**Background**

City parks and cemetery departments move soil, paving, kerbs and turf by barrow, through gates and along paths too narrow for a tractor. A purchasing group will tender for a remote-controlled, battery-electric, four-wheel flatbed carrier, with the operator walking beside it. It expects to take 300 a year.

**Goals**

- Carry 500 kg on a flat bed of at least 600 × 700 mm, no more than 350 mm above the ground. While loading, all of it may stand on a patch of 300 × 600 mm anywhere on the bed; for driving it is centred and strapped.
- Reach at least 4 km/h on the level. Climb, descend and hold on 15 degree grass slopes, fully loaded.
- Turn round within a 1.7 m circle, fully loaded, on level dry paving.
- Run two hours on the level at full load per charge, at an average of 550 W.
- Let one person change the battery without tools and without unloading. The battery weighs at most 8 kg.
- Stop from either side of the machine and from the handset, and stay stopped if the radio fails.
- Let two people push a dead, empty machine on the level.

**Constraints**

- At most 1,050 mm wide and 1,400 mm long, to pass gates and fit trailers.
- At most 155 kg empty.
- At least 100 mm of ground clearance.
- 48 V supply, to suit the depots' chargers.
- Outdoor use in rain, splashes and mud, in air up to 40 °C. No wading.
- Tender price below €12,000.
- The maker is a mid-sized equipment builder with machining, plastics, sheet metal, welding, coating and assembly, and the usual suppliers of castings, forgings, rubber, electronics and drive parts.

---

**What 500 kg asks of four wheels**

My first estimate of the empty mass is 120 kg, but adding up the pieces gives about 139 kg, so I size for 639 kg, or 6,270 N. With rolling drag on grass at 10% of the weight, a 15 degree slope asks 1,620 + 605 = 2,225 N. On 400 mm tyres that is 2,225 × 0.2 / 4 = 111 N m a wheel.

The other cases are a 2 g bump on two wheels, 600 N on the grab bar, and someone leaning on the tail with 500 N.

**Turning in 1.7 m**

Steered wheels lose. Even with the wheelbase cut to 420 mm, so that the tyres nearly touch, and the inner wheels of both axles steered by 45 degrees, the outer ones sweep at least 2 × (210 + 424 + 424 + 48) = 2,212 mm, or 2.2 m. I fix the wheels and steer by driving the two sides at different speeds. The outer tyre corner lies 583 mm ahead and 472 mm aside of the centre, so the circle is 1.5 m.

The price is torque. The wheels stand 383 mm fore and aft and 424 mm aside of the centre, so at a friction of 1.0 each needs 1,567 × 383/571 × 0.2 = 210 N m, plus 16 for rolling on paving, at 5% drag. This turn, not the slope, sets the peak torque. It also scuffs turf.

**A body two drives wide**

One motor a side with a chain would save two gear motors, but its reducer would see 2 × 226 = 452 N m in that turn, and chains need tensioning. I use four equal drives inside the body. Each reaches 319 mm in from the side plate, so two end to end leave 71 mm between them in a body 710 mm wide. With the tyres outside, the machine is 945 mm wide.

The motor gives 2.4 N m at 3,200 rpm. Through a bought 54:1 planetary reducer at 90% that makes 117 N m, rated at 115, and 240 N m briefly at 43 A. The wheel turns at 59 rpm, or 4.5 km/h. The reducer is good for 200 N m, and 400 at peak.

**Axles that carry the bump**

The tyre's middle lies 69 mm outside the side plate. Two 32007 taper roller bearings stand back to back, and their load lines meet the shaft's axis 51 mm apart. In the bump the outer one takes 6,270 × 108.5/51 = 13.3 kN, against a static rating of 54. The 35 mm shaft sees 344,000/4,210 = 82 MPa in bending at its collar, or 246 with a notch factor of 3, easy for 42CrMo4 with its yield of 650.

An aluminium housing holds the bearings and bolts through the 3 mm side plate into an 8 mm steel doubler.

**A frame with an open top**

Sprung or pivoting axles would keep four wheels down, but cost joints and bay room. For the tender price I keep the axles rigid, so on rough ground the carrier can stand on two diagonal wheels. Each tyre then carries 320 kg. With the load's centre 300 mm above the bed, the whole carrier's lies 530 mm above the ground, and on a 15 degree slope that falls along the 1,142 mm between these wheels the lower one carries 639 × (0.966/2 + 0.259 × 530/1,142) = 385 kg. That would overload a 300 kg tyre, so I take 8 ply ones for 400 kg at 4 bar. The bay under the deck must open for service, and an open box twists easily. Four tube braces therefore form a diamond under the deck. I estimate 200 MPa at the chassis corners, still to be tested.

The middle member is a 63.5 mm deep S355 tube. With the whole load at its middle it sees 862,000 N mm / 5,750 mm³ = 150 MPa at its nut hole.

The deck is 3 mm aluminium, about 10 kg lighter than steel, which protects the mass limit. A 300 mm wide load can fall between the stiffeners; there the sheet sees about 0.3 × 0.027 × 304²/3.04² = 81 MPa. Over one stiffener, borne by it alone, the load makes 0.027 × 300 × 320²/(8 × 440) = 236 MPa, the yield of S235; how much the sheet spreads must be worked out, or the stiffener thickened. A grooved aluminium sheet riveted on top gives grip.

**A battery that lifts out at the tail**

A battery that lifts out from under the bed would mean unloading first, and a drawer to the side would cut a large hole in a side plate that carries the frame. Mine slides up and back at 40 degrees out of a pocket behind the bed. Acetal guides steer it onto a blind-mate connector, and a spring catch holds it.

Thirteen cells in series make a nominal 48 V. Five in parallel give 25 Ah, and charging stops at 95% to leave room for braking energy: 13 × 3.6 × 25 × 0.95 = 1,110 Wh.

**Dry electronics, wet pocket**

The motor drivers lie on aluminium plates on the sloping belly, which takes their heat. A closed loop of sponge runs under the deck; its 10 mm strips are squeezed to 7.2. The pocket stays wet and drains through two pipes that cross the dry bay.

On a laden descent over firm ground the motors return about 1.3 kW. If the battery can't take it, two braking resistors do, on finned heat sinks under the belly. At 1.5 km/h and 40 °C bare fins would let them reach 105 °C, 5 short of the thermostats that stop the machine, and would burn a hand. So a slotted aluminium tray guards the fins, with 6 mm openings at least 10 mm away from them, and the carrier slows to 0.75 km/h, which leaves 108 W a resistor. If the guard and the slower air cost a third of the cooling, 2.2 W/K are left of 3.3, and the resistors reach 40 + 108/2.2 = 89 °C.

**Stopping it**

Each wheel has a spring-applied 4 N m motor brake: 4 × 54 = 216 N m at the wheel. The slope asks 1,620 × 0.2/4 = 81 with all four wheels down, but 162 when the carrier stands on two, which 3 N m brakes would hold without margin. Dropped at speed, a brake that is a fifth over its rating puts 216 × 1.2/0.9 = 288 N m through the reducer, within its 400. A stop button faces up on each side of the tail. These and the handset's button cut both the motor supply and the drivers' enable line. One pull handle frees all four brakes for pushing.

The brakes stop the carrier at 4 × 216/(0.2 × 6,270) = 0.7 g, and a loose load would slide. Its straps hook into four eyes of 4.76 mm S355 plate, two welded to each side plate between the wheels. At 1 g, the most that the tyres grip, 500 kg pulls with 4,905 N, or 2,450 N on each of two eyes. Straps that lean in at 45 degrees pull them inward with as much again, and bend them with 2,450 × 22/264 = 204 MPa. The 3 mm side plate is weaker. At the eyes' lower ends, 62 mm below the pull, it would need 2,450 × 62/(1.54 × 355) = 278 mm of its length to stay below its yield, four times an eye's width. It leans on the deck's lip, 1 mm inside it, which takes a part; whether plate or lip bends for good is to be tested. Before release, one longer plate must join each side's eyes, sized for the straps' pretension too.

**Making 300 a year**

Press tools don't pay at this volume, so the body is laser-cut, folded and welded, with tabs and slots to locate it. Members are sawn tube. Each rim is two equal spun dishes bolted back to back: one shape, 2,400 a year. Shafts, hubs and housings are turned.

The battery case is moulded in PC-ABS, because ribs, runners, screw bosses and insulation come in one piece. It has 2.5 mm walls and 1 degree of draft. The guides are milled, since two moulds for 300 pairs would not pay.

**Assembly and service**

The chassis is welded and coated first. Axles go in from outside; gear motors are lowered into the bay and pushed onto them. Heat sinks, their guard, electronics plates and harness follow, then switch panels, nose, deck, covers, fenders and wheels. The battery goes in last, followed by its catch.

Most long cables run in clips under the members, and board plugs face up. Five screws free the deck, and four nuts the fins' guard, so that mud can be cleaned out. A wheel comes off with four.

**Check against the brief**

- Payload: not yet shown on level ground, for the deck stiffeners. On rough ground it is to be tested, as the frame twists. On two wheels the slope puts 385 kg on a tyre for 400, with a load height that I assume: a limit must be agreed with the buyer, or stronger tyres found. The rims are to be proof-tested for their 4 bar.
- Bed: met, 688 × 779 mm flat against 600 × 700, and 311 mm high, of 350 allowed, over the screw heads, which stand 1.4 mm above the tread.
- Speed: met, 4.5 km/h against 4.
- Slope: climbing to be tested, as 111 N m against 115 holds only if the wheels share evenly, and two would need 222 each: one axle must pivot, unless the frame is shown to twist enough. The brakes hold, by calculation, 81 against 216 with all four wheels down and 162 against 216 on two. Whether wet grass gives the grip of tan 15° = 0.27 that this takes is to be tested, and if not, the tyres need a deeper tread. Long descents are to be tested.
- Turning: circle met, 1.5 m against 1.7. Torque to be tested: 226 N m against 240 holds only with all four wheels bearing evenly. On two wheels a laden turn on dry paving would stall, which the same pivot would cure.
- Running: 1,110/550 = 2.0 hours, with no margin. Ageing takes it below two, so the pack must gain a string of 13 cells, about 1 kg, and a longer case, as only 7 places are free. Both the time and the 550 W are to be tested.
- Battery change: met; about 6 kg by estimate, of 8 allowed.
- Stops: provided on both sides and the handset, and by two receiver relays that drop the brakes a second after the radio fails, to be tested. The nose has no button. The brakes stop the carrier at about 0.7 g, so loads must be strapped to the four eyes. The eyes are strong enough at 1 g by calculation, pretension apart; how far the side plates and the deck's lips give under them, and whether they bend for good, is to be tested.
- Pushing by hand: about 70 N of rolling drag plus the gears' drag, to be tested.
- Width and length: met, 945 and 1,266 mm against 1,050 and 1,400.
- Mass: met by estimate, 139 kg against 155.
- Clearance: met, 120 mm unladen against 100; to sink by 20, a tyre at 4 bar would need about three times its load.
- Supply: met, 48 V nominal. Whether the depots' chargers suit 13 lithium cells and a 7 A socket is to be checked.
- Weather: to be tested. On level ground up to 7 mm of water stays in the pocket's lowest corner. At 40 °C I estimate 89 °C at the braking resistors, and their thermostats stop the machine at 110. That the guard and the slower air cost no more than a third of the cooling is to be tested, and so is how hot the guard and the belly beside it get. The heat of motors and drivers in the closed bay must be worked out.
- Price: not costed; it must be, against €12,000, before the tender. Rigid axles, folded sheet and paired rim dishes serve it; a pivot would add to it.

design.py (build123d, millimetres) builds the pieces and their assembly, and ends with product, the parts list, where each made piece names the folder of its shop programs. Its other words: bodies: what moves as one, the first standing still; joins: how the copies of a body hold; joints: a tree, each at 0 in the pose drawn; stops: copies that meet at the end of a range; couples: gears, screws, belts and cables; rolls: how it runs on the floor; cables: drawn only; order: each copy with the way it comes from, and how far; show: about six seconds of the product at work; along: threaded on before the wire is fixed; carries: the load of its use; yearly: how many are made in a year; spec: the ratings, loads, sizes and flows of such a product; drives: what moves each axis; tools: tool points with their payload. Part 1 of 4:

FILE: design.py
"""Four-wheel skid-steered flatbed carrier for 500 kg. x across, y to the rear, z up."""
import math

from build123d import *


def sin(degrees):
    return math.sin(math.radians(degrees))


def cos(degrees):
    return math.cos(math.radians(degrees))


def tan(degrees):
    return math.tan(math.radians(degrees))


# ---- Stock and standards
SKIN, THIN, THICK, STOUT, HEAVY = 1.52, 1.9, 3.04, 4.76, 7.94  # 16, 14 and 11 gauge, 3/16 and 5/16 inch
BEND_R, THICK_BEND_R = 2, 4
LEAD_IN, BREAK = 0.5, 0.3
LONG_EDGE = 40  # on sheets too large for the tumbler, cut edges from this length on are brushed to the break
PITCH = {3: 0.5, 4: 0.7, 5: 0.8, 6: 1, 8: 1.25, 10: 1.5, 16: 1.5, 22: 1.5, 35: 1.5}
CORE = {3: 2.5, 4: 3.3, 5: 4.2, 6: 5, 8: 6.8, 10: 8.5, 16: 14.5}
CLEAR = {3: 3.4, 4: 4.5, 5: 5.5, 6: 6.6, 8: 9, 10: 11}
LOOSE = {5: 6.5, 6: 7.5}  # where a folded or welded piece meets the welded frame
CLINCH = {4: (5.4, 7.9, 2), 5: (6.4, 8.7, 2), 6: (8.7, 11, 4)}  # shank, body, height
RIVET_NUT_HOLE, RIVET_NUT_HEAD, RIVET_NUT_L, RIVET_NUT_THREAD = 9, 12, 13, 6.5  # M6, countersunk, as set
GROMMET_HOLE, SMALL_GROMMET_HOLE, GROMMET_PANEL, GROMMET_SKIN = 12, 6, 2, 1.6
STANDOFF_D, STANDOFF_L = 4.2, 8
STUB_KEY, HUB_KEY, BRAKE_KEY = (10, 8, 45, 5), (10, 8, 28, 5), (5, 5, 16, 3)  # DIN 6885 A: width, height, length, depth in the shaft
HUB_KEYWAY = 3.3
SIDES = (1, -1)

# ---- Axles
WHEELBASE, TRACK, TYRE_D = 766, 848, 400
AXLE_Y, AXLE_Z = WHEELBASE / 2, TYRE_D / 2

# ---- Chassis
BODY_W = 710
OUT_X = BODY_W / 2
IN_X = OUT_X - THICK
NOSE_Y, TAIL_Y = -497, 597  # outer faces of the pan
FRAME_Z, LIP_Z, SILL_Z = 305, 336, 120
TAIL_GAP = 2  # water runs off under the deck's rear edge
TAIL_Z = FRAME_Z - TAIL_GAP
SLOPE = 18  # nose and belly arch
SLOPE_Y = -362  # where the nose begins to fall
BROW_Z = FRAME_Z - (SLOPE_Y - NOSE_Y) * tan(SLOPE)
ARCH_Y, ARCH_R, ARCH_FLAT = 290, 450, 71
CHIN = 42  # 45 degree corners under nose and tail
LAND = 3  # the side plates stand out for the welds
PAN_Z = SILL_Z + LAND
ARCH_Z = PAN_Z + (ARCH_Y - ARCH_FLAT) * tan(SLOPE)
MOUTH_X, MOUTH_Z = 302, 208
MEMBER_W, MEMBER_H, MIDDLE_H, MEMBER_WALL, MEMBER_Y = 25.4, 38.1, 63.5, 3, 345
STIFFENER_W, STIFFENER_H, STIFFENER_X, TAIL_STIFFENER_X = 32, 22, 168, 158.5
BAY_Y, WET_Y = MEMBER_Y - MEMBER_W / 2, MEMBER_Y + MEMBER_W / 2  # the cross members' inner and outer faces
TAIL_STIFFENER_L = TAIL_Y - SKIN - WET_Y
PEG_W, PEG_HOLE, PEG_DROP = 5, 5.5, 13  # the stiffeners' pegs stand in the members
PEGS = [s * STIFFENER_X + t * (STIFFENER_W - THIN) / 2 for s in SIDES for t in SIDES]
BRACE_D, BRACE_WALL, BRACE_VENT = 12.7, 1.2, 3  # four braces in a diamond keep the open bay from twisting on uneven ground
BRACE_X, BRACE_Z, BRACE_ANGLE = 338, 288, 23  # from the ends of the middle member, under the seal's ledges, to the cross members
BRACE_L = (MEMBER_Y - MEMBER_W) / cos(BRACE_ANGLE)
TAB_L, TAB_PLAY, PAN_TABS, TAIL_TABS = 30, 0.3, (-430, 470), (425, 515)  # tabs in the side plates' slots, welded and ground flush
DOUBLER_W, DOUBLER_H, DOUBLER_R, DOWEL_D, DOWEL_L = 156, 140, (20, 60), 4, 8
DOWEL_DEPTH = 5.5  # blind, so that no water passes the hollow pins
EYE_Y, EYE_W, EYE_TOP, EYE_LAP, EYE_R, EYE_Z, EYE_HOLE = 120, 70, 36, 40, 10, 12, 20  # lashing eyes between the wheels; heights from the side plate's upper edge
SIDE_HOLE_D, DRIVE_BORE, DRIVE_PCD, DRIVE_SCREWS = 110, 108, 130, 6
BULKHEAD_Y, SHELF_Z, SHELF_Y, ROOF_Z, ROOF_FALL = NOSE_Y + SKIN + MEMBER_W, 258, -424, 280, 10  # it parts the wet nose from the dry bay
DOUBLER_NOTCH = (-440, 266.5)  # y and z of its corner; the seam runs in front of the flange screws
BRACKET_W = 24
TAPE_W, TAPE_T, TAPE_ROOM, LIP_SEAL = 10, 10, 7.2, (5, 8)  # a closed loop of sponge, which the deck squeezes by 28%
LEDGE_W, LEDGE_Z = 16, FRAME_Z - TAPE_ROOM  # inside the cross members, where a load presses the deck down
HATCH_X, HATCH, HATCH_R, HATCH_LAP = 262, (140, 80), 8, 16  # a hand hole each side of the pocket, under a screwed panel
GASKET_T, GASKET_ROOM = 3, 2.4  # squeezed by a fifth
PANEL_HOLE, KEY_NOTCH, CHARGE_HOLE, SWITCH_Z = 22.3, (3.2, 12.95), 16.2, 240
KEY_X, CHARGE_X, RELEASE_X, RELEASE_L = -215, -309, 285, 70
DRAIN_D, DRAIN_X, DRAIN_Y = 6, 300, 310  # the nose drains through its chin, the bay through one-way valves

# ---- Deck
DECK_X, DECK_FRONT_Y, DECK_REAR_Y, LIP_FROM, LIP_TO = 351, -446, 417, -340, 411
DECK_NOSE_X, DECK_SHOULDER, DECK_CORNER = 338, 6, 5
DECK_Z, DECK_RELIEF = FRAME_Z + THICK, 3.5  # a relief before each lip
DECK_SCREW_X = 241
DECK_SCREWS = [(s * DECK_SCREW_X, t * MEMBER_Y) for t in (-1, 1) for s in SIDES] + [(0, 0)]
TREAD_X, TREAD_FRONT_Y, TREAD_REAR_Y, NOTCH_X, NOTCH_Y, TREAD_R, TREAD_HOLE = 318, -323, 382, 160, 48, 14, 26
FLUTES, FLUTE_PITCH, FLUTE_D, FLUTE_DEPTH = 62, 10, 19.05, 0.25
NICKS, NICK_PITCH, NICK_ANGLE, NICK_DEPTH = 46, 15, 120, 0.6  # the V grooves across, which grip fore and aft
RIVET_HOLE, TREAD_BREAK = 3.3, 0.4
RIVETS = [(s * x, y) for x, y in ((95, -48), (195, -248), (290, -248), (195, 289), (290, 289)) for s in SIDES]

# ---- Nose
PANEL_X, PANEL_Z, PANEL_RETURN, PANEL_END_Y = 298, 218, 16, -426
LAMP_X, LAMP_Y, LAMP_W, LAMP_L, LAMP_H, LAMP_GAP = 239, -456, 112, 28, 15, 2
LAMP_SCREW_X, LAMP_SCREW_Y, LAMP_EAR, LAMP_LEAD_Z = 35, 22, 3, 12
BAR_D, BAR_WALL, BAR_R, BAR_ANGLE = 22.225, 2, 34, 50
BAR_Y, BAR_Z, BAR_KNEE_X = -542, 244, 216
BAR_REACH = NOSE_Y - STOUT - BAR_Y  # from the tube's axis to its feet
BAR_LEG = BAR_REACH / sin(BAR_ANGLE) + BAR_D / 2  # before the mitre
BAR_SCREW_X, BAR_FOOT_X, BAR_FOOT = 281, 261, (60, 28)

# ---- Battery pocket: u runs up its slope and n out of its face, from the foot of the face
RAKE = 40
POCKET_Y, POCKET_Z, POCKET_X = 445, FRAME_Z + THIN, 141.5
POCKET_FOOT_Y, POCKET_TOP_Z, POCKET_REAR_Y, POCKET_CORNER = 418, 419, 683, 16
WINDOW_X, WINDOW_U = 127, 66
CHEEK_X = POCKET_X - THIN
POCKET_END_U, POCKET_FLOOR_N, POCKET_MOUTH_U = -56, -94, 222  # inside faces
GUIDE_N, GUIDE_X, GUIDE_FROM, GUIDE_TO = -30, 119, -50, 180
GUIDE_ABOVE, GUIDE_BELOW = 18, 48  # from the groove: no runner of an upturned pack passes under it
GROOVE_W, GROOVE_DEPTH, GUIDE_SCREWS, GUIDE_THREAD = 7, 5.5, (60, 155, 170), 10  # groove and threads
FUNNEL_W, FUNNEL_L, GUIDE_CHAMFER = 28, 30, 3
BOSS_D, BOSS_PILOT, BOSS_L = 25, 21, 23.5  # the pin enters the pack by 6.6, and clears it by 1.4 when drawn
PIPE_D, PIPE_WALL, PIPE_X, PIPE_U = 12.7, 1.5, 105, -39  # rain leaves the pocket through the floor
SOCKET_W, SOCKET_H, SOCKET_SCREW_X = 46, 18, 32

# ---- Pack: split at the guides' grooves
PACK_X, PACK_FROM, PACK_TO, PACK_FRONT, PACK_BACK = 118, -52, 210, 21, 62
PACK_WALL, PACK_R, PACK_EDGE, DRAFT = 2.5, 14, 5, 1
SCOOP_X, SCOOP_U = 42, 196
GRIP_U, GRIP_W, GRIP_X, GRIP_ROOT_X, GRIP_FRONT, GRIP_BACK = 243, 14, 44, 70, 8, 14
RUNNER_X, RUNNER_T, RUNNER_TO = 123.5, 3, 176
PACK_SCREWS = [(105, 195), (-105, 195), (0, 180), (105, -39), (-105, -39)]
GRIP_SCREW = (0, GRIP_U - GRIP_W / 2)
SCREW_SEAT, SCREW_WELL, SCREW_HOLE, SCREW_PILOT, PILOT_L = 2.5, 7.4, 3.8, 2.8, 12
CATCH_WELL, CATCH_DEPTH, RAMP_W, RAMP_ANGLE = 9.4, 8, 12, 25  # a ramp at the foot lifts the catch's pin, which then drops into the well
VENT_AT, VENT_HOLE, VENT_D = (63, 187), 12, 19
RIB_T, RIB_H, RIB_PITCH, END_RIBS, SIDE_RIBS, RIB_PLAY = 1.5, 8, 18, 11, 9, 0.4  # a 125 g shock presses their ends with 36 MPa at most
STEP_H, PLUG_W, PLUG_H = 2, 44, 14
NOTCH_H, SHUT_OFF = PLUG_H / 2 + 0.1, 4  # the plug's notch in each shell, and the lean of its flanks, along which the mould shuts
CELL_D, CELL_PITCH, CELL_COLUMNS, CELL_ROWS, EMPTY_PLACES = 21.3, 22.5, 9, 8, 7  # 65 cells 21700, with 1.2 of holder between them
CELLS_U, CELLS_H = 75, 75
CATCH_U = CELLS_U + (CELL_ROWS - 1) / 2 * CELL_PITCH  # in an empty place of the top row; the knob stays 10 inside the pocket's rear
PAD_T, PAD_SIZE, PAD_R, PAD_X = 2.2, (15, 176), 2, 93  # foam, squeezed to 1.5 near the side walls
CELLS_W, CELLS_L = CELL_COLUMNS * CELL_PITCH + 2, CELL_ROWS * CELL_PITCH + 2
BMS = (150, 14, 46)

# ---- Tail covers and fenders
COVER_X, COVER_W, COVER_N, COVER_FROM, COVER_TO, COVER_SKIRT_Z = 249.5, 173, 17.5, -19, 113, TAIL_Z + 1.5
COVER_SCREW_X, COVER_SCREW_U = 57, 1
COVER_SCREW_N = -72
STOP_Y, STOP_NOTCH_W, STOP_NOTCH_N, STOP_NOTCH_R = 566, 76, -4, 12  # a stop button faces up out of the back of each cover
PEDESTAL_D, PEDESTAL_PILOT, PEDESTAL_BORE, PEDESTAL_H = 50, 48, 44, 22
FENDER_X, FENDER_Z, FENDER_FROM, FENDER_TO, FENDER_FOOT_Z, FENDER_RAKE = 452, 418, 270, 591, 336, 40
FLAP_L, FLAP_ANGLE = 14, 60
FENDER_WALL_Z, FENDER_SCREW_Z, FENDER_SCREWS = 280, 291, (270, 460, 560)
AERIAL_X, AERIAL_Y, AERIAL_HOLE = -343, 585, 6.5
PATCH_X, PATCH_Y, PATCH_W, PATCH_T = -372, 564, 24, 2

# ---- Wheels: z along the axle, from the middle of the tyre
TYRE_W, SHOULDER_R, LUG_H, LUGS, LUG_GAP, LUG_ROW = 97, 183, 7.5, 39, 3.6, 14
CARCASS = 8
BEAD_D, RIM_W, RIM_D, RIM_T, RIM_R = 202, 62, 227.5, THICK, 7  # the rim of a 4.00-8
DISC_R, WELL_Z = 83, 12
FLARE_R, FLARE_ANGLE = 110.8, 30  # the flange turns away from the sidewall
PILOT_D, WHEEL_PCD, RIM_PCD = 70, 100, 145  # the wheel comes off over the cap
VALVE_R, VALVE_HOLE = 91, 10
WELL_ANGLE = math.degrees(math.atan2(WELL_Z, BEAD_D / 2 - DISC_R))
CAP_D, CAP_T, CAP_PILOT, CAP_SINK = 68, 4, 7, 22.6

# ---- Drive: z outward from the side plate's outer face
WHEEL_Z = TRACK / 2 - OUT_X
SHAFT_D, COLLAR_D, STUB_D = 35, 45, 32
K6, SLIP = 0.01, 0.02  # ground seats: over size under a bearing, under size in a keyed hub
BEARING_32007, CUP_W, BEARING_6003, BALL_D = (35, 62, 18), 14, (17, 35, 10), 4.76
BEARING_TOP, BEARING_GAP = 14, 20  # back to back, their load lines meet the axis 51 apart: 13 kN in a 2 g bump on two wheels, against 54
CUP_BACKS = (BEARING_TOP - BEARING_32007[2], BEARING_TOP - BEARING_32007[2] - BEARING_GAP)
BEARING_FOOT = CUP_BACKS[1] - BEARING_32007[2]
HOUSING_D, HOUSING_FLANGE, HOUSING_NOSE_D, HOUSING_NOSE, HOUSING_END = 150, 9, 73, 27, -58
SPIGOT_D, SPIGOT_L = DRIVE_BORE - 0.3, 14  # the doubler is bored before it is welded
WAIST_W = 88  # across four flats that lighten the housing between the reducer's screws
REDUCER_PILOT = 70  # its bore goes down to the bearing, and lets a deep four-lug socket, 62 across, over the shaft's nut
O_RING, O_GROOVE_D, O_GROOVE_W, O_RING_Z = (104, 2), 104.8, 2.65, -7.5
BORE_GROOVE, BORE_CLIP_T = (65, 2.15), 2  # DIN 472 62 x 2
CLIP_GROOVES = (CUP_BACKS[0] - BORE_CLIP_T, CUP_BACKS[1] + BORE_CLIP_T - BORE_GROOVE[1])  # their lower flanks
SHAFT_NUT, RELIEF_D, RELIEF = (52, 11), 32.7, (BEARING_FOOT - 1, BEARING_FOOT + 2)  # M35 x 1.5
SEAL_W, SEAL_Z = 8, 26.5
SCREW_SEAL, SEALED_HOLE = (8.7, 14, 1), 8.4  # bonded seal M8: its lip needs the fine clearance hole
COLLAR_Z, TAPER = 28, 10  # drawn up with 25 kN, the 1:10 cone carries 290 N m without its key
HUB_Z, HUB_D, HUB_BOSS_D, HUB_FLANGE = COLLAR_Z + 1, 120, 52, 11
HUB_HOLE_D, HUB_HOLE_PCD = 16, 93  # they lighten the flange between the screws
HUB_FACE, HUB_END = WHEEL_Z - RIM_T, WHEEL_Z + RIM_T + 0.3
SHAFT_TOP, SHAFT_STEP, SHAFT_END, SHAFT_THREAD = 64, -54, -104, 22
HUB_KEY_Z, STUB_KEY_Z = 48, -79.5  # the stub's two keys bear 95 MPa at the peak torque
SPACER, WHEEL_SHIM, END_PLAY = (35.2, 41), (35.1, 45, 0.5), 0.05  # shims DIN 988 35 x 45
SPACER_L = BEARING_GAP + END_PLAY - WHEEL_SHIM[2]
CONE_FOOT = BEARING_FOOT - END_PLAY
REDUCER_D, REDUCER_L, REDUCER_PCD, REGISTER_D, STAGES = 105, 110, 88, 84, (9, 6)

# ---- Motor: z inward from the reducer's rear face
TIE_PCD, TIE_HOLE, REGISTER_H, THROAT_D = 96, 6, 2, 24
PLATE_T, FRAME_L, SHIELD_T = 15, 54, 12
GEAR_SEAL = (17, 30, 7)
GEAR_SEAL_Z = PLATE_T + REGISTER_H - BEARING_6003[2] - GEAR_SEAL[2] - 0.5
STATOR_D, STATOR_L, STATOR_BORE, WINDING_H, STATOR_SEAT, ROTOR_BORE = 85, 23, 63, 5.5, 10, 51
FRAME_BORE, FRAME_THROAT, LEAD_Z = STATOR_D + 0.05, 82.6, 44
FLAT_X, FLAT_FROM = STATOR_D / 2 + GROMMET_PANEL, 35  # a flat for the leads' grommet
STATOR_Z, SHIELD_Z = PLATE_T + STATOR_SEAT, PLATE_T + FRAME_L
BRAKE_SEAT, BRAKE_PILOT, SHIELD_THROAT = 3, 3, 19
BRAKE_Z = SHIELD_Z + SHIELD_T + BRAKE_SEAT
BRAKE_D, BRAKE_L, BRAKE_PCD, BRAKE_BORE, BRAKE_THROAT, BRAKE_FLANGE, BRAKE_HUB, BRAKE_LEAD_Z = 87, 42.3, 72, 14, 25, 6, 18, 21
BRAKE_HUB_Z = BRAKE_Z + BRAKE_FLANGE
BRAKE_KEY_Z, BRAKE_CLIP_Z, ROTOR_GROOVE = BRAKE_HUB_Z + BRAKE_HUB / 2, BRAKE_HUB_Z + BRAKE_HUB, (13.4, 1.1)  # DIN 471 14 x 1
LEVER_Z, LEVER_R, LEVER_PIN, LEVER_ANGLE, RELEASE_TRAVEL = 33, 72, 6, 10, 25
ENCODER_BORE, ENCODER_D, ENCODER_H, ENCODER_PCD, ENCODER_EAR, ENCODER_COLLAR = 8, 36, 18, 46, 1, (16, 7)
ENCODER_Z = BRAKE_Z + BRAKE_L
ROTOR_SEAT_D, ROTOR_COLLAR_D, ROTOR_HUB_RIM, PRESS, KNURL_L = 20, 22, 55, 0.04, 15
ROTOR_HUB_Z, ROTOR_HUB_L = STATOR_Z - 2, STATOR_L + 7
ROTOR_FROM, ROTOR_STEP, ROTOR_TO, SUN_SHANK, SUN_DEPTH = -2, BRAKE_CLIP_Z + 4, ENCODER_Z + ENCODER_H + ENCODER_COLLAR[1], 10, 28
SUN_PIN_D, SUN_PIN_L, SUN_PIN_Z = 3, 20, 20
WAVE_H, SHIM_T = 1.7, 0.5  # the wave washer is 3.8 high when free, and presses with 60 N

# ---- Electrics: on the slopes of the arch, y uphill
TRAY_W, TRAY_L, TRAY_STUD_X, TRAY_STUD_Y = 296, 210, 139, 96
BOARD_T, BOARD_INSET, BOARD_HOLE = 1.6, 5, 3.2
DRIVER_SIZE, DRIVER_X, DRIVER_Y = (120, 96), 66, -52
CONTROLLER_SIZE, CONTROLLER_AT = (130, 80), (-10, 54)
HEAT_PAD, HEAT_PAD_Y = (80, 30, 5.5), -12  # the board squeezes it by a tenth
CONVERTER_AT, RECEIVER_AT = (100, 48), (-108, 48)
FUSE_AT, RELAY_AT, CONTACTOR_AT, BLOCK_AT, RESISTOR_AT = (-105, 50), (-68, 50), (-20, 50), (85, 50), (30, 50)
CHOPPER_AT = (142, 26)  # on the crown of the arch, each screwed through the pan to a heat sink in the open air
FINS, FIN_PITCH, FIN_H, FIN_T = 23, 12, 48, 2.5  # fore and aft; behind their guard, at 0.75 km/h, 108 W warm a chopper by 49 K
SINK_L, SINK_BASE, SINK_LAND, SINK_SCREW_Y = 138, 5, 11, -45
GUARD_X, GUARD_Y, GUARD_Z = 286, 80, ARCH_Z - SINK_BASE - FIN_H - 10  # inside faces, at least 10 from the fins
GUARD_FLANGE, GUARD_STUD, GUARD_SLOT, GUARD_PITCH = (324, 66), (306, 45), (6, 40), 10  # no finger reaches the fins through the slots
UNIT_SPAN = {CONVERTER_AT: 84, RECEIVER_AT: 64, FUSE_AT: 84, RELAY_AT: 56, CONTACTOR_AT: 68, BLOCK_AT: 72, RESISTOR_AT: 60, CHOPPER_AT: 13 * FIN_PITCH}  # between each unit's two holes
FRONT_UNITS, REAR_UNITS = (CONVERTER_AT, RECEIVER_AT), (FUSE_AT, CONTACTOR_AT, BLOCK_AT, RESISTOR_AT, RELAY_AT)
UNIT_SIZE = {  # width, height
    CONVERTER_AT: (56, 28), RECEIVER_AT: (44, 28), FUSE_AT: (30, 22), RELAY_AT: (28, 20), CONTACTOR_AT: (52, 48), BLOCK_AT: (68, 24), RESISTOR_AT: (18, 16), CHOPPER_AT: (60, 30)}
UNIT_FOOT, TERMINAL_H = THICK, 5
POSTS = {
    FUSE_AT: {"in": (0, -20), "out": (0, 20), "key": (-8, 0), "precharge": (8, 0)},
    RELAY_AT: {"in": (-7, 0), "out": (0, -14), "coil": (6, 13)},
    CONTACTOR_AT: {"in": (-12, 0), "out": (12, 0), "coil plus": (-5, 17), "coil minus": (5, 17)},
    RESISTOR_AT: {"in": (0, -16), "out": (0, 16)},
    BLOCK_AT: {"plus": (-24, 16), "minus": (-24, -16), "precharge": (-24, 0), "converter": (-8, 20), "front near": (8, 16), "front far": (24, 16), "rear near": (8, -16), "rear far": (24, -16),
               "near chopper": (-8, -2), "far chopper": (24, 0)},
    CHOPPER_AT: {"bus": (0, 0), "heat": (0, 30), "heat link": (0, 54)}}
PLUGS = {"Supply plug": (16, 8.3, 24), "Phase plug": (22, 9, 24), "Two-pole plug": (7.4, 5.8, 10), "Four-pole plug": (12.4, 5.8, 10), "Five-pole plug": (14.9, 5.8, 10),
         "Six-pole plug": (17.4, 5.8, 10)}  # as mated
POWER_PINS = {"Supply plug": (2, 7.2, 4.5), "Phase plug": (3, 7, 3.8)}  # count, pitch, hole
DRIVER_PLUGS = {  # kind, x, y, angle
    "supply": ("Supply plug", -48, -14, 90), "phases": ("Phase plug", 0, -38, 0), "brake": ("Two-pole plug", 42, -41, 0), "hall": ("Six-pole plug", 53, -22, 90),
    "encoder": ("Four-pole plug", 53, 24, 90), "bus in": ("Four-pole plug", -16, 41, 0), "bus out": ("Four-pole plug", 6, 41, 0)}
CONTROLLER_PLUGS = {  # only the two stop loops, which carry 24 V, have five poles; no four-pole plug carries over 5 V
    "supply": ("Two-pole plug", 58, 16, 90), "stop": ("Five-pole plug", 44, 33, 0), "contactor": ("Two-pole plug", 26, 33, 0), "relay": ("Two-pole plug", 11, 33, 0),
    "rear bus": ("Four-pole plug", -8, 33, 0), "front bus": ("Four-pole plug", -8, -33, 0), "near lamp": ("Two-pole plug", 44, -33, 0), "far lamp": ("Two-pole plug", -44, -33, 0),
    "radio": ("Four-pole plug", -58, 14, 90), "radio stop": ("Five-pole plug", -58, -8, 90), "heat": ("Two-pole plug", -28, 33, 0)}
CLIP_W, CLIP_H, CLIP_HOLE = 30, 11, 6.4
CLIP_X, MIDDLE_CLIP_X = 215, 26  # the harness runs in clips under the members, and between the choppers
CLIPS = [(s * x, y, FRAME_Z - height) for x, y, height in ((CLIP_X, -MEMBER_Y, MEMBER_H), (MIDDLE_CLIP_X, 0, MIDDLE_H), (CLIP_X, MEMBER_Y, MEMBER_H)) for s in SIDES]
BOARD_Z = STANDOFF_L

BASE = (Align.CENTER, Align.CENTER, Align.MIN)
TOP = (Align.CENTER, Align.CENTER, Align.MAX)
X, Y, Z = Vector(1, 0, 0), Vector(0, 1, 0), Vector(0, 0, 1)


# ---- Sketch and feature helpers
def outline(corners, plane=Plane.XY):
    """A closed sketch through corners (x, y), or (x, y, radius) where one is rounded."""
    with BuildSketch(plane) as sketch:
        Polygon(*[c[:2] for c in corners], align=None)
        for x, y, radius in (c for c in corners if len(c) == 3):
            fillet(sketch.vertices().sort_by_distance((x, y))[0], radius)
    return sketch.sketch


def beside(path, distance):
    """The path moved to its left by distance."""
    ways = [(Vector(b[:2]) - Vector(a[:2])).normalized() for a, b in zip(path, path[1:])]
    moved = []
    for point, a, b in zip(path, ways[:1] + ways, ways + ways[-1:]):
        spot = Vector(point[:2]) + Z.cross(a + b) * distance / (1 + a.dot(b))
        moved.append((spot.X, spot.Y, a.cross(b).Z))
    return moved


def folded(path, thickness, plane, radius=BEND_R):
    """The section of a bent sheet that lies to the left of path."""
    other = beside(path, thickness)
    near = [(*p, radius + thickness * (q[2] > 0)) for p, q in zip(path[1:-1], other[1:-1])]
    far = [(*q[:2], radius + thickness * (q[2] < 0)) for q in other[1:-1]]
    return outline([path[0], *near, path[-1], other[-1][:2], *far[::-1], other[0][:2]], plane)


def long_cut_edges(sheet):
    """The long square edges of a sheet's rim; a chamfer runs on from them round the bends and the rounded corners."""
    def is_square(edge):
        a, b = (face.normal_at(edge @ 0.5) for face in sheet.faces() if edge in face.edges())
        return abs(a.dot(b)) < 0.5

    return sheet.edges().filter_by(GeomType.LINE).filter_by(lambda edge: edge.length > LONG_EDGE and is_square(edge))


def chamfered(steps):
    """Corners (radius, z), from steps (diameter, z) or (diameter, z, chamfer)."""
    points = [Vector(s[0] / 2, s[1]) for s in steps]
    corners = []
    for k, (step, point) in enumerate(zip(steps, points)):
        ends = [point + (points[j % len(points)] - point).normalized() * step[2] for j in (k - 1, k + 1)] if len(step) == 3 else [point]
        corners += [(p.X, p.Y) for p in ends]
    return corners


def half_section(steps):
    return outline(chamfered(steps), Plane.XZ)


def circle_of(pcd, count, first=0):
    return [(pcd / 2 * cos(first + k * 360 / count), pcd / 2 * sin(first + k * 360 / count)) for k in range(count)]


def drill_depth(size, thread):
    return thread + 3 * PITCH[size]


def blind_hole(diameter, depth, thread=None):
    """A drilled hole down from z = 0, with the drill's point; thread: (size, depth)."""
    mouth = [(thread[0], 0), (thread[0], -thread[1]), (diameter, -thread[1])] if thread else [(diameter, 0)]
    with BuildPart() as hole:
        revolve(half_section([(0, 0), *mouth, (diameter, -depth), (0, -depth - diameter / 2 / tan(59))]), Axis.Z)
    return hole.part


def tapped_hole(size, depth):
    return blind_hole(CORE[size], drill_depth(size, depth), (size, depth))


def keyway(key, diameter, z):
    """A closed keyway on the +y side of a shaft."""
    width, _, length, depth = key
    with BuildPart() as slot:
        with BuildSketch(Plane((0, diameter / 2 - depth, z), Z, Y)):
            SlotOverall(length, width)
        extrude(amount=2 * depth)
    return slot.part


def raked(u, n):
    """(y, z) of a point given along and across the pocket's slope."""
    return POCKET_Y + u * cos(RAKE) - n * sin(RAKE), POCKET_Z + u * sin(RAKE) + n * cos(RAKE)


def u_at(z, n):
    return (z - POCKET_Z - n * cos(RAKE)) / sin(RAKE)


def n_at(z, u):
    return (z - POCKET_Z - u * sin(RAKE)) / cos(RAKE)


def nose_z(y):
    return FRAME_Z - (SLOPE_Y - y) * tan(SLOPE)


def cone_d(z):
    return SHAFT_D - (z - COLLAR_Z) / TAPER


def board_holes(size, at=(0, 0)):
    return [(at[0] + s * (size[0] / 2 - BOARD_INSET), at[1] + t * (size[1] / 2 - BOARD_INSET)) for s in SIDES for t in SIDES]


def unit_studs(units):
    return [(at[0], at[1] + s * UNIT_SPAN[at] / 2) for at in units for s in SIDES]


# ---- Frames that pieces are placed in
POCKET = Pos(0, POCKET_Y, POCKET_Z) * Rot(RAKE, 0, 0)
PACK = POCKET * Pos(0, 0, GUIDE_N)
FLIP = Rot(180, 0, 0)
FRONT_TRAY = Pos(0, -(ARCH_Y + ARCH_FLAT) / 2, (PAN_Z + ARCH_Z) / 2) * Rot(SLOPE, 0, 0) * Pos(0, 0, SKIN)
TRAYS = [FRONT_TRAY, Rot(0, 0, 180) * FRONT_TRAY]
TRAY_STUDS = [(s * TRAY_STUD_X, t * TRAY_STUD_Y) for s in SIDES for t in SIDES]
DRIVERS_AT = [(s * DRIVER_X, DRIVER_Y) for s in SIDES]
TRAY_STANDOFFS = [p for at in DRIVERS_AT for p in board_holes(DRIVER_SIZE, at)]
FRONT_STANDOFFS = TRAY_STANDOFFS + board_holes(CONTROLLER_SIZE, CONTROLLER_AT)
CHOPPERS = [Pos(s * CHOPPER_AT[0], CHOPPER_AT[1], ARCH_Z + SKIN) * Rot(0, 0, s * 90) for s in SIDES]
SINKS = [Pos(s * CHOPPER_AT[0], 0, ARCH_Z) for s in SIDES]
GUARD_STUDS = [Pos(s * GUARD_STUD[0], t * GUARD_STUD[1], ARCH_Z + SKIN) * FLIP for s in SIDES for t in SIDES]
CHOPPER_SCREWS, SINK_SCREWS = ([(s * UNIT_SPAN[CHOPPER_AT] / 2, y) for s in SIDES] for y in (CHOPPER_AT[1], SINK_SCREW_Y))
PAN_STUDS = [tray * Pos(*p) for tray in TRAYS for p in TRAY_STUDS]
DRAINS = [(s * DRAIN_X, t * DRAIN_Y, PAN_Z) for s in SIDES for t in SIDES]
BRACES = [Pos(0, 0, BRACE_Z) * Rot(0, roll, turn) * Pos(BRACE_X, MEMBER_W / 2) * Rot(0, 0, BRACE_ANGLE) * Pos(0, BRACE_L / 2) for turn in (180, 0) for roll in (0, 180)]
PIPE_Y, PIPE_TOP = raked(PIPE_U, POCKET_FLOOR_N)
PIPES = [(s * PIPE_X, PIPE_Y, PAN_Z) for s in SIDES]
NOSE_SLOPE = Pos(0, SLOPE_Y, FRAME_Z) * Rot(SLOPE, 0, 0)
DOWELS = [(DRIVE_PCD / 2 * cos(30), s * DRIVE_PCD / 2 * sin(30)) for s in SIDES]  # between the screws, under the flange
SUN_PIN = Pos(0, 0, SUN_PIN_Z) * Rot(0, 90, 0)
SET_SCREW = Pos(ENCODER_COLLAR[0] / 2, 0, ENCODER_H + ENCODER_COLLAR[1] / 2) * Rot(0, 90, 0)
REAR_WALL = Location(Plane((0, TAIL_Y, SWITCH_Z), X, Y))
HATCHES = [REAR_WALL * Pos(s * HATCH_X, 0) for s in SIDES]
HATCH_SCREWS = [(k * (HATCH[0] + HATCH_LAP) / 2, s * (HATCH[1] + HATCH_LAP) / 2) for s in SIDES for k in (-1, 0, 1)]
PANEL_FACE = REAR_WALL * Pos(0, 0, GASKET_ROOM + THICK)
KEY_PLACE = PANEL_FACE * Pos(KEY_X, 0) * Rot(0, 0, 180)
PEDESTALS = [(s * COVER_X, STOP_Y) for s in SIDES]
NOSE_MEMBER = Pos(0, NOSE_Y + SKIN + MEMBER_W / 2, BAR_Z) * Rot(90, 0, 0)
COVER_SCREWS = [POCKET * Pos(s * COVER_SCREW_X, COVER_SCREW_U, COVER_N) for s in SIDES] + [POCKET * Pos(s * COVER_SCREW_X, COVER_TO, COVER_SCREW_N) * Rot(-90, 0, 0) for s in SIDES]
LAMP_SCREWS = [(s * LAMP_X + t * LAMP_SCREW_X, LAMP_Y + LAMP_SCREW_Y) for s in SIDES for t in SIDES]
LAMP_GROMMETS = [Pos(s * LAMP_X, SHELF_Y, SHELF_Z + LAMP_LEAD_Z) * Rot(90, 0, 0) for s in SIDES]


# ---- Welded chassis
def make_side_plate(brushed=True):
    front, rear, chin = NOSE_Y - 1, TAIL_Y + LAND, CHIN + 1
    with BuildPart() as plate:
        extrude(outline([
            (front, SILL_Z + chin, 5), (front + chin, SILL_Z, 5), (-ARCH_Y, SILL_Z, 60), (0, SILL_Z + ARCH_Y * tan(SLOPE), ARCH_R),
            (ARCH_Y, SILL_Z, 60), (rear - chin, SILL_Z, 5), (rear, SILL_Z + chin, 5), (rear, LIP_Z, 5), (SLOPE_Y, LIP_Z, 20),
            (front, nose_z(front) + LIP_Z - FRAME_Z, 3)], Plane.YZ), THICK, X)
        with BuildSketch(Plane.YZ):
            with Locations((-AXLE_Y, AXLE_Z), (AXLE_Y, AXLE_Z)):
                Circle(SIDE_HOLE_D / 2)
                with Locations(*circle_of(DRIVE_PCD, DRIVE_SCREWS)):
                    Circle(CLEAR[8] / 2)
            with Locations(*[(t * (AXLE_Y - inward), AXLE_Z + up) for t in SIDES for inward, up in DOWELS]):
                Circle(DOWEL_D / 2)
            with Locations(*[(y, FENDER_SCREW_Z) for y in FENDER_SCREWS]):
                Circle(CLINCH[6][0] / 2)
            with Locations(*[(y, PAN_Z) for y in PAN_TABS], *[(y, TAIL_Z - THIN) for y in TAIL_TABS], Pos(BULKHEAD_Y, AXLE_Z) * Rot(0, 0, -90)):
                Rectangle(TAB_L + TAB_PLAY, THIN + TAB_PLAY, align=(Align.CENTER, Align.MIN))
        extrude(amount=THICK, mode=Mode.SUBTRACT)
        if brushed:
            chamfer(long_cut_edges(plate), BREAK)
    return plate.part


def doubler_outline():
    """x points to the middle of the carrier; whichever edge is up, its notch is the saddle of a cross member."""
    half_w, half_h, (inner, outer) = DOUBLER_W / 2, DOUBLER_H / 2, DOUBLER_R
    with BuildSketch() as doubler:
        add(outline([(half_w, half_h, inner), (-half_w, half_h, outer), (-half_w, -half_h, outer), (half_w, -half_h, inner)]))
        with Locations(*[(AXLE_Y - MEMBER_Y, s * (FRAME_Z - MEMBER_H / 2 - AXLE_Z)) for s in SIDES]):
            Rectangle(MEMBER_W + TAB_PLAY, MEMBER_H, mode=Mode.SUBTRACT)
    return doubler.sketch


def make_axle_doubler():
    with BuildPart() as doubler:
        extrude(doubler_outline(), HEAVY, -Z)
        with Locations(*circle_of(DRIVE_PCD, DRIVE_SCREWS)):
            Hole(8 / 2)  # M8
        with Locations(*DOWELS):
            add(blind_hole(DOWEL_D, DOWEL_DEPTH), mode=Mode.SUBTRACT)
        CounterSinkHole(DRIVE_BORE / 2, DRIVE_BORE / 2 + 1, counter_sink_angle=90)  # lead-in for the O-ring
    return doubler.part


def make_lashing_eye():
    """It laps the side plate's outer face, and takes a strap's hook above the deck's lip."""
    with BuildPart() as eye:
        with BuildSketch(Plane.YZ):
            with Locations((0, (EYE_TOP - EYE_LAP) / 2)):
                RectangleRounded(EYE_W, EYE_TOP + EYE_LAP, EYE_R)
            with Locations((0, EYE_Z)):
                Circle(EYE_HOLE / 2, mode=Mode.SUBTRACT)
        extrude(amount=STOUT)
    return eye.part


def make_belly_pan(brushed=True):
    path = [(SLOPE_Y - 1, nose_z(SLOPE_Y - 1)), (NOSE_Y, BROW_Z), (NOSE_Y, PAN_Z + CHIN), (NOSE_Y + CHIN, PAN_Z), (-ARCH_Y, PAN_Z), (-ARCH_FLAT, ARCH_Z),
            (ARCH_FLAT, ARCH_Z), (ARCH_Y, PAN_Z), (TAIL_Y - CHIN, PAN_Z), (TAIL_Y, PAN_Z + CHIN), (TAIL_Y, TAIL_Z - THIN)]
    with BuildPart() as pan:
        extrude(folded(path, SKIN, Plane.YZ), IN_X, X, both=True)
        with Locations((0, NOSE_Y, MOUTH_Z)):  # mouth for the nose panel
            Box(2 * MOUTH_X, 2 * (SLOPE_Y - NOSE_Y), FRAME_Z, align=BASE, mode=Mode.SUBTRACT)
        with Locations(*[(0, y, PAN_Z) for y in PAN_TABS]):
            Box(BODY_W, TAB_L, SKIN, align=BASE)
        with Locations(*PAN_STUDS, *GUARD_STUDS):
            Cylinder(5 / 2, 4 * SKIN, mode=Mode.SUBTRACT)  # clinch studs
        with Locations(*SINKS), Locations(*CHOPPER_SCREWS, *SINK_SCREWS):
            Cylinder(CLEAR[5] / 2, 4 * SKIN, mode=Mode.SUBTRACT)
        with Locations(*DRAINS):
            Cylinder(GROMMET_HOLE / 2, 4 * SKIN, mode=Mode.SUBTRACT)
        with Locations(*[Pos(s * DRAIN_X, BULKHEAD_Y - DRAIN_D, PAN_Z + CHIN + NOSE_Y - BULKHEAD_Y + DRAIN_D) * Rot(-45, 0, 0) for s in SIDES]):
            Cylinder(DRAIN_D / 2, 4 * SKIN, mode=Mode.SUBTRACT)
        with Locations(*PIPES):
            Cylinder((PIPE_D + TAB_PLAY) / 2, 4 * SKIN, mode=Mode.SUBTRACT)
        with BuildSketch(*HATCHES):
            RectangleRounded(*HATCH, HATCH_R)
            with Locations(*HATCH_SCREWS):
                Circle(CLINCH[5][0] / 2)
        extrude(amount=-SKIN, mode=Mode.SUBTRACT)
        if brushed:  # round the mouth; the other edges are welded
            chamfer(long_cut_edges(pan).filter_by(lambda e: e.center().Y < SLOPE_Y and abs(e.center().X) < MOUTH_X + 1), BREAK)
    return pan.part


def make_member(height, nuts, clips=(), pegged=()):
    """A tube from side to side, with rivet nuts in its upper wall, clips in its lower one, and pegs in the sides that are pegged."""
    with BuildPart() as member:
        with BuildSketch(Plane.YZ):
            RectangleRounded(MEMBER_W, height, MEMBER_WALL + 1)
            RectangleRounded(MEMBER_W - 2 * MEMBER_WALL, height - 2 * MEMBER_WALL, 1, mode=Mode.SUBTRACT)
        extrude(amount=IN_X, both=True)
        with Locations(*[(x, 0, height / 2) for x in nuts]):
            CounterSinkHole(RIVET_NUT_HOLE / 2, RIVET_NUT_HEAD / 2, MEMBER_WALL + 1, counter_sink_angle=90)
        for x in clips:
            with Locations(Pos(x, 0, -height / 2) * FLIP):
                Hole(CLIP_HOLE / 2, MEMBER_WALL + 1)
        for side in pegged:
            with Locations(*[Pos(x, side * MEMBER_W / 2, height / 2 - PEG_DROP) * Rot(-side * 90, 0, 0) for x in PEGS]):
                Hole(PEG_HOLE / 2, MEMBER_WALL + 1)
    return member.part


def make_cross_member():
    return make_member(MEMBER_H, (-DECK_SCREW_X, DECK_SCREW_X), (-CLIP_X, CLIP_X), (1,))


def make_middle_member():
    return make_member(MIDDLE_H, (0,), (-MIDDLE_CLIP_X, MIDDLE_CLIP_X), SIDES)


def make_nose_member():
    return make_member(MEMBER_W, (-BAR_SCREW_X, BAR_SCREW_X))


def make_stiffener(length):
    half = STIFFENER_W / 2
    with BuildPart() as stiffener:
        extrude(folded([(half, -STIFFENER_H), (half, 0), (-half, 0), (-half, -STIFFENER_H)], THIN, Plane.XZ), length / 2, Y, both=True)
    return stiffener.part


def make_deck_stiffener():
    length = MEMBER_Y - MEMBER_W
    with BuildPart() as stiffener:
        add(make_stiffener(length))
        with Locations((0, 0, -PEG_DROP)), GridLocations(STIFFENER_W - THIN, 0, 2, 1):
            Box(THIN, length + 2 * MEMBER_WALL, PEG_W)
        with Locations((0, length / 2)):  # the seal's ledge lies in this notch
            Box(STIFFENER_W, 2 * (LEDGE_W + TAB_PLAY), 2 * (TAPE_ROOM + SKIN), mode=Mode.SUBTRACT)
    return stiffener.part


def make_frame_brace():
    """A tube, mitred to the faces of two members and vented for welding; rolled over, it serves the other hand."""
    with BuildPart() as brace:
        with BuildSketch(Plane.XZ):
            Circle(BRACE_D / 2)
            Circle(BRACE_D / 2 - BRACE_WALL, mode=Mode.SUBTRACT)
        extrude(amount=BRACE_L / 2 + BRACE_D, both=True)
        for end in SIDES:
            split(bisect_by=Plane(end * BRACE_L / 2 * Y, z_dir=end * Vector(sin(BRACE_ANGLE), cos(BRACE_ANGLE))), keep=Keep.BOTTOM)
        with Locations(Pos(BRACE_D / 2, 0) * Rot(0, 90, 0)):
            Hole(BRACE_VENT / 2, BRACE_D / 2)
    return brace.part


def make_seal_ledge():
    with BuildPart() as ledge:
        Box(2 * IN_X, LEDGE_W, SKIN, align=TOP)
    return ledge.part


def make_tail_stiffener():
    return make_stiffener(TAIL_STIFFENER_L)


def make_bulkhead():
    """A wall, the lamps' shelf, an upstand, and a roof that is welded to the cross member and sheds water forward."""
    foot, eave = PAN_Z + CHIN - (BULKHEAD_Y - NOSE_Y) + SKIN / cos(45), -WET_Y - SKIN * sin(ROOF_FALL)
    roof = [(y, ROOF_Z + (y - SHELF_Y) * tan(ROOF_FALL)) for y in (eave, SHELF_Y)]
    with BuildPart() as bulkhead:
        extrude(folded([*roof, (SHELF_Y, SHELF_Z), (BULKHEAD_Y, SHELF_Z), (BULKHEAD_Y, foot)], SKIN, Plane.YZ), IN_X, X, both=True)
        with Locations(*[(s * IN_X, *DOUBLER_NOTCH) for s in SIDES]):  # welded round the doublers
            Box(2 * (HEAVY + TAB_PLAY), DOUBLER_W, DOUBLER_H, align=(Align.CENTER, Align.MIN, Align.MAX), mode=Mode.SUBTRACT)
        with Locations((0, BULKHEAD_Y + SKIN / 2, AXLE_Z)):
            Box(BODY_W, SKIN, TAB_L)
        with Locations(*[(x, y, SHELF_Z) for x, y in LAMP_SCREWS]):
            Hole(CLINCH[4][0] / 2, SKIN)
        with Locations(*LAMP_GROMMETS):
            Hole(SMALL_GROMMET_HOLE / 2, SKIN)
    return bulkhead.part


def make_tail_plate(brushed=True):
    under, floor = TAIL_Z - THIN, POCKET_FLOOR_N - THIN
    front, rear = raked(u_at(under, -THIN), -THIN)[0], raked(u_at(TAIL_Z, floor), floor)[0]
    with BuildPart() as plate:
        with BuildSketch(Plane.XY.offset(under)):
            with Locations((0, (WET_Y + TAIL_Y) / 2)):
                Rectangle(2 * IN_X, TAIL_Y - WET_Y)
            with Locations(*[(0, y) for y in TAIL_TABS]):
                Rectangle(BODY_W, TAB_L)
            with Locations((0, (front + rear) / 2)):  # the pocket is welded in all round
                Rectangle(2 * POCKET_X + TAB_PLAY, rear - front + TAB_PLAY, mode=Mode.SUBTRACT)
            for y, hole in ((AERIAL_Y, AERIAL_HOLE), (PATCH_Y, SMALL_GROMMET_HOLE)):
                with Locations((AERIAL_X, y)):
                    Circle(hole / 2, mode=Mode.SUBTRACT)
            with Locations(*PEDESTALS):
                Circle((PEDESTAL_PILOT + TAB_PLAY) / 2, mode=Mode.SUBTRACT)
        extrude(amount=THIN)
        if brushed:  # the rear edge; the others are welded
            chamfer(plate.edges().group_by(Axis.Y)[-1].sort_by(Axis.Z)[-1], BREAK)
    return plate.part


def pedestal_section():
    """A cup, upside down, that is welded into the tail plate and keeps a stop button's contacts in the dry."""
    under = PEDESTAL_H - THIN
    return [(PEDESTAL_BORE, -THIN, BREAK), (PEDESTAL_PILOT, -THIN, BREAK), (PEDESTAL_PILOT, 0), (PEDESTAL_D, 0, BREAK), (PEDESTAL_D, PEDESTAL_H, 1),
            (PANEL_HOLE, PEDESTAL_H), (PANEL_HOLE, under, BREAK), (PEDESTAL_BORE, under)]


def make_stop_pedestal():
    with BuildPart() as pedestal:
        revolve(half_section(pedestal_section()), Axis.Z)
    return pedestal.part


def hatch_lid():
    """The outline and the screw holes of a switch panel and of its gasket."""
    with BuildSketch() as lid:
        RectangleRounded(HATCH[0] + 2 * HATCH_LAP, HATCH[1] + 2 * HATCH_LAP, HATCH_R)
        with Locations(*HATCH_SCREWS):
            Circle(CLEAR[5] / 2, mode=Mode.SUBTRACT)
    return lid.sketch


def make_panel_gasket():
    with BuildPart() as gasket:
        with BuildSketch():
            add(hatch_lid())
            RectangleRounded(*HATCH, HATCH_R, mode=Mode.SUBTRACT)
        extrude(amount=GASKET_T)
    return gasket.part


def make_release_panel():
    with BuildPart() as panel:
        extrude(hatch_lid(), THICK)
        with Locations((RELEASE_X - HATCH_X, 0)):
            Hole(PANEL_HOLE / 2)
    return panel.part


def make_key_panel():
    with BuildPart() as panel:
        with BuildSketch():
            add(hatch_lid())
            with Locations((CHARGE_X + HATCH_X, 0)):
                Circle(CHARGE_HOLE / 2, mode=Mode.SUBTRACT)
            with Locations((KEY_X + HATCH_X, 0)):
                Circle(PANEL_HOLE / 2, mode=Mode.SUBTRACT)
                Rectangle(*KEY_NOTCH, align=(Align.CENTER, Align.MAX), mode=Mode.SUBTRACT)  # keeps the key switch from turning
        extrude(amount=THICK)
    return panel.part


def make_cover_bracket():
    """In the pocket's own frame: a strip under both slopes of a tail cover, which stands on the tail plate."""
    n, u = COVER_N - THIN, COVER_TO - THIN
    with BuildPart() as bracket:
        extrude(folded([(u, n_at(TAIL_Z, u - THIN)), (u, n), (u_at(TAIL_Z, n - THIN), n)], THIN, Plane.YZ), BRACKET_W / 2, X, both=True)
        with Locations(Pos(0, COVER_SCREW_U, n), Pos(0, u, COVER_SCREW_N) * Rot(-90, 0, 0)):
            Hole(CLINCH[5][0] / 2, THIN)
    return bracket.part


def pocket_crest():
    """The pocket's outside from its rear corner to its foot."""
    corner_z, foot_z = POCKET_TOP_Z - POCKET_CORNER, TAIL_Z + THIN
    return [(POCKET_REAR_Y, corner_z - POCKET_CORNER), (POCKET_REAR_Y, corner_z), (POCKET_REAR_Y - POCKET_CORNER, POCKET_TOP_Z),
            raked(u_at(POCKET_TOP_Z, 0), 0), raked(u_at(foot_z, 0), 0), (POCKET_FOOT_Y, foot_z)]


def make_pocket_face(brushed=True):
    with BuildPart() as face:
        extrude(folded(pocket_crest(), THIN, Plane.YZ), POCKET_X, X, both=True)
        with Locations(POCKET * Pos(0, WINDOW_U)):
            Box(2 * WINDOW_X, PACK_TO, 2 * PACK_TO, align=(Align.CENTER, Align.MIN, Align.CENTER), mode=Mode.SUBTRACT)
        if brushed:
            chamfer(long_cut_edges(face), BREAK)
    return face.part


def make_pocket_cheek(brushed=True):
    _, rear, top, brow, _, _ = beside(pocket_crest(), THIN)
    end, floor = POCKET_END_U - THIN, POCKET_FLOOR_N - THIN
    with BuildPart() as cheek:
        extrude(outline([
            (*rear[:2], BEND_R), (*top[:2], BEND_R), (*brow[:2], BEND_R), (*raked(end, -THIN), BEND_R + THIN), (*raked(end, floor), BEND_R + THIN),
            raked(u_at(TAIL_Z, floor), floor), (rear[0], TAIL_Z, 6)], Plane.YZ), THIN, X)
        with BuildSketch(Plane.YZ):
            with Locations(*[raked(u, GUIDE_N) for u in GUIDE_SCREWS]):
                Circle(CLEAR[4] / 2)
        extrude(amount=THIN, mode=Mode.SUBTRACT)
        if brushed:
            chamfer(long_cut_edges(cheek), BREAK)
    return cheek.part

def make_pocket_liner():
    """Roof, end wall and floor, in the pocket's own frame."""
    end, floor = POCKET_END_U - THIN, POCKET_FLOOR_N - THIN
    with BuildPart() as liner:
        extrude(folded([(-2, -THIN), (end, -THIN), (end, floor), (POCKET_MOUTH_U, floor)], THIN, Plane.YZ), CHEEK_X, X, both=True)
        with BuildSketch(Plane.XZ.offset(-POCKET_END_U)):
            with Locations((0, GUIDE_N)):
                RectangleRounded(SOCKET_W + 1, SOCKET_H + 1, 1)
                with GridLocations(2 * SOCKET_SCREW_X, 0, 2, 1):
                    Circle(CLEAR[5] / 2)  # wide for the M4 screws, so that the socket can be set to the pack
        extrude(amount=THIN, mode=Mode.SUBTRACT)
        with Locations((0, CATCH_U, POCKET_FLOOR_N)):
            Hole(BOSS_PILOT / 2 + BREAK, THIN)
        with BuildSketch(Plane.XY.offset(POCKET_FLOOR_N)):  # the drain pipes come in aslant, well below the socket
            with Locations(*[(s * PIPE_X, PIPE_U - THIN / 2 * tan(RAKE)) for s in SIDES]):
                SlotOverall(PIPE_D / cos(RAKE) + THIN * tan(RAKE) + TAB_PLAY, PIPE_D + TAB_PLAY, rotation=90)
        extrude(amount=-THIN, mode=Mode.SUBTRACT)
    return liner.part


def make_drain_pipe():
    with BuildPart() as pipe:
        with BuildSketch():
            Circle(PIPE_D / 2)
            Circle(PIPE_D / 2 - PIPE_WALL, mode=Mode.SUBTRACT)
        extrude(amount=PIPE_TOP - PAN_Z + PIPE_D)
        split(bisect_by=Plane(Pos(0, 0, PIPE_TOP - PAN_Z) * Rot(RAKE, 0, 0)), keep=Keep.BOTTOM)  # mitred flush with the pocket's floor
    return pipe.part


def boss_section():
    return [(16, -THIN), (BOSS_PILOT, -THIN, BREAK), (BOSS_PILOT, 0), (BOSS_D, 0, BREAK), (BOSS_D, BOSS_L, LEAD_IN), (16, BOSS_L)]  # M16 x 1.5


def make_catch_boss():
    with BuildPart() as boss:
        revolve(half_section(boss_section()), Axis.Z)
    return boss.part


def make_pack_guide(side):
    """y along the slope; the groove is on top, the screws come from below."""
    height, length = CHEEK_X - GUIDE_X, GUIDE_TO - GUIDE_FROM
    with BuildPart() as guide:
        with Locations((side * (GUIDE_ABOVE - GUIDE_BELOW) / 2, (GUIDE_FROM + GUIDE_TO) / 2)):
            Box(GUIDE_ABOVE + GUIDE_BELOW, length, height, align=BASE)
        chamfer(guide.edges().group_by(Axis.Z)[-1].sort_by(Axis.Y)[-1], GUIDE_CHAMFER)
        extrude(outline(groove_outline(), Plane.XY.offset(height)), GROOVE_DEPTH, -Z, mode=Mode.SUBTRACT)
        with Locations(*[Pos(0, u) * FLIP for u in GUIDE_SCREWS]):
            add(tapped_hole(4, GUIDE_THREAD), mode=Mode.SUBTRACT)
    return guide.part


def make_near_guide():
    return make_pack_guide(1)


def make_far_guide():
    return make_pack_guide(-1)


def groove_outline():
    """The guide's groove, with a funnel at its mouth."""
    right = [(GROOVE_W / 2, GUIDE_FROM), (GROOVE_W / 2, GUIDE_TO - FUNNEL_L), (FUNNEL_W / 2, GUIDE_TO)]
    return right + [(-x, y) for x, y in right[::-1]]


# ---- Deck, nose, covers and fenders
def make_deck(brushed=True):
    flat, nose, waste = DECK_X - THICK_BEND_R - THICK, (DECK_FRONT_Y - SLOPE_Y) / cos(SLOPE), DECK_X + 1
    with BuildPart() as deck:
        extrude(folded([(DECK_FRONT_Y, nose_z(DECK_FRONT_Y)), (SLOPE_Y, FRAME_Z), (LIP_FROM - DECK_RELIEF, FRAME_Z)], THICK, Plane.YZ, THICK_BEND_R), DECK_X, X, both=True)
        for s in SIDES:  # the nose is narrower than the deck
            trim = [(waste, -DECK_SHOULDER), (DECK_NOSE_X, -DECK_SHOULDER, DECK_CORNER), (DECK_NOSE_X, nose, DECK_CORNER), (MOUTH_X, nose), (waste, 2 * nose)]
            extrude(outline([(s * x, *rest) for x, *rest in trim], Plane(NOSE_SLOPE)), 2 * THICK, both=True, mode=Mode.SUBTRACT)
        with Locations((0, LIP_FROM - DECK_RELIEF, FRAME_Z)):
            Box(2 * flat, DECK_REAR_Y - LIP_FROM + DECK_RELIEF, THICK, align=(Align.CENTER, Align.MIN, Align.MIN))
        lips = [(-DECK_X, LIP_Z), (-DECK_X, FRAME_Z), (DECK_X, FRAME_Z), (DECK_X, LIP_Z)]
        extrude(folded(lips, THICK, Plane.XZ.offset(-LIP_FROM), THICK_BEND_R), LIP_TO - LIP_FROM, Y)
        for places, hole in ((DECK_SCREWS, LOOSE[6]), (RIVETS, RIVET_HOLE)):
            with Locations(*[(x, y, DECK_Z) for x, y in places]):
                Hole(hole / 2, THICK)
        if brushed:
            chamfer(long_cut_edges(deck), BREAK)
    return deck.part


def make_tread_sheet(fluted=True):
    right = [(TREAD_X, TREAD_FRONT_Y, TREAD_R / 2), (TREAD_X, TREAD_REAR_Y, TREAD_R), (NOTCH_X, TREAD_REAR_Y, TREAD_R), (NOTCH_X, NOTCH_Y, TREAD_R)]
    with BuildPart() as tread:
        extrude(outline(right + [(-x, y, r) for x, y, r in right[::-1]]), THIN, Z)
        for places, hole in ((DECK_SCREWS[2:], TREAD_HOLE), (RIVETS, RIVET_HOLE)):
            with Locations(*places):
                Hole(hole / 2)
        if fluted:
            chamfer(tread.faces().sort_by(Axis.Z)[-1].edges().filter_by(lambda e: not (e.is_closed and e.length < TREAD_HOLE)), TREAD_BREAK)  # all but the rivets' holes
            with BuildSketch(Plane.XZ):
                with Locations((0, THIN - FLUTE_DEPTH + FLUTE_D / 2)), GridLocations(FLUTE_PITCH, 0, FLUTES, 1):
                    Circle(FLUTE_D / 2)
            extrude(amount=DECK_REAR_Y, both=True, mode=Mode.SUBTRACT)
            with BuildSketch(Plane.YZ):
                with Locations(((TREAD_FRONT_Y + TREAD_REAR_Y) / 2, THIN - NICK_DEPTH)), GridLocations(NICK_PITCH, 0, NICKS, 1):
                    Polygon((0, 0), (tan(NICK_ANGLE / 2), 1), (-tan(NICK_ANGLE / 2), 1), align=None)
            extrude(amount=DECK_X, both=True, mode=Mode.SUBTRACT)
    return tread.part


def make_nose_panel(brushed=True):
    path = [(PANEL_END_Y, nose_z(PANEL_END_Y)), (NOSE_Y, BROW_Z), (NOSE_Y, PANEL_Z), (NOSE_Y + PANEL_RETURN, PANEL_Z)]
    notch_y = LAMP_Y - LAMP_L / 2 - LAMP_GAP
    with BuildPart() as panel:
        extrude(folded(path, SKIN, Plane.YZ), PANEL_X, X, both=True)
        with Locations(*[Pos(s * PANEL_X, notch_y, nose_z(notch_y)) * Rot(SLOPE, 0, 0) for s in SIDES]):
            Box(2 * (PANEL_X - LAMP_X + LAMP_W / 2 + LAMP_GAP), LAMP_W, 4 * SKIN, align=(Align.CENTER, Align.MIN, Align.CENTER), mode=Mode.SUBTRACT)
        with BuildSketch(Plane.XZ.offset(-NOSE_Y)):
            with Locations(*[(s * BAR_SCREW_X, BAR_Z) for s in SIDES]):
                Circle(LOOSE[6] / 2)
        extrude(amount=-SKIN, mode=Mode.SUBTRACT)
        if brushed:
            chamfer(long_cut_edges(panel), BREAK)
    return panel.part


def make_grab_bar():
    leg = (BAR_KNEE_X + BAR_LEG * cos(BAR_ANGLE), BAR_LEG * sin(BAR_ANGLE))
    with BuildPart() as bar:
        with BuildLine() as path:
            FilletPolyline(leg, (BAR_KNEE_X, 0), (-BAR_KNEE_X, 0), (-leg[0], leg[1]), radius=BAR_R)
        with BuildSketch(Plane(path.line @ 0, z_dir=path.line % 0)):
            Circle(BAR_D / 2)
            Circle(BAR_D / 2 - BAR_WALL, mode=Mode.SUBTRACT)
        sweep()
        split(bisect_by=Plane.XZ.offset(-BAR_REACH))  # mitred to its feet
    return bar.part


def make_bar_foot():
    with BuildPart() as foot:
        with BuildSketch():
            RectangleRounded(*BAR_FOOT, 4)
            with Locations((BAR_SCREW_X - BAR_FOOT_X, 0)):
                Circle(LOOSE[6] / 2, mode=Mode.SUBTRACT)
            with Locations((BAR_KNEE_X + BAR_REACH / tan(BAR_ANGLE) - BAR_FOOT_X, 0)):
                Circle(DRAIN_D / 2, mode=Mode.SUBTRACT)  # vents the tube for welding
        extrude(amount=STOUT)
    return foot.part
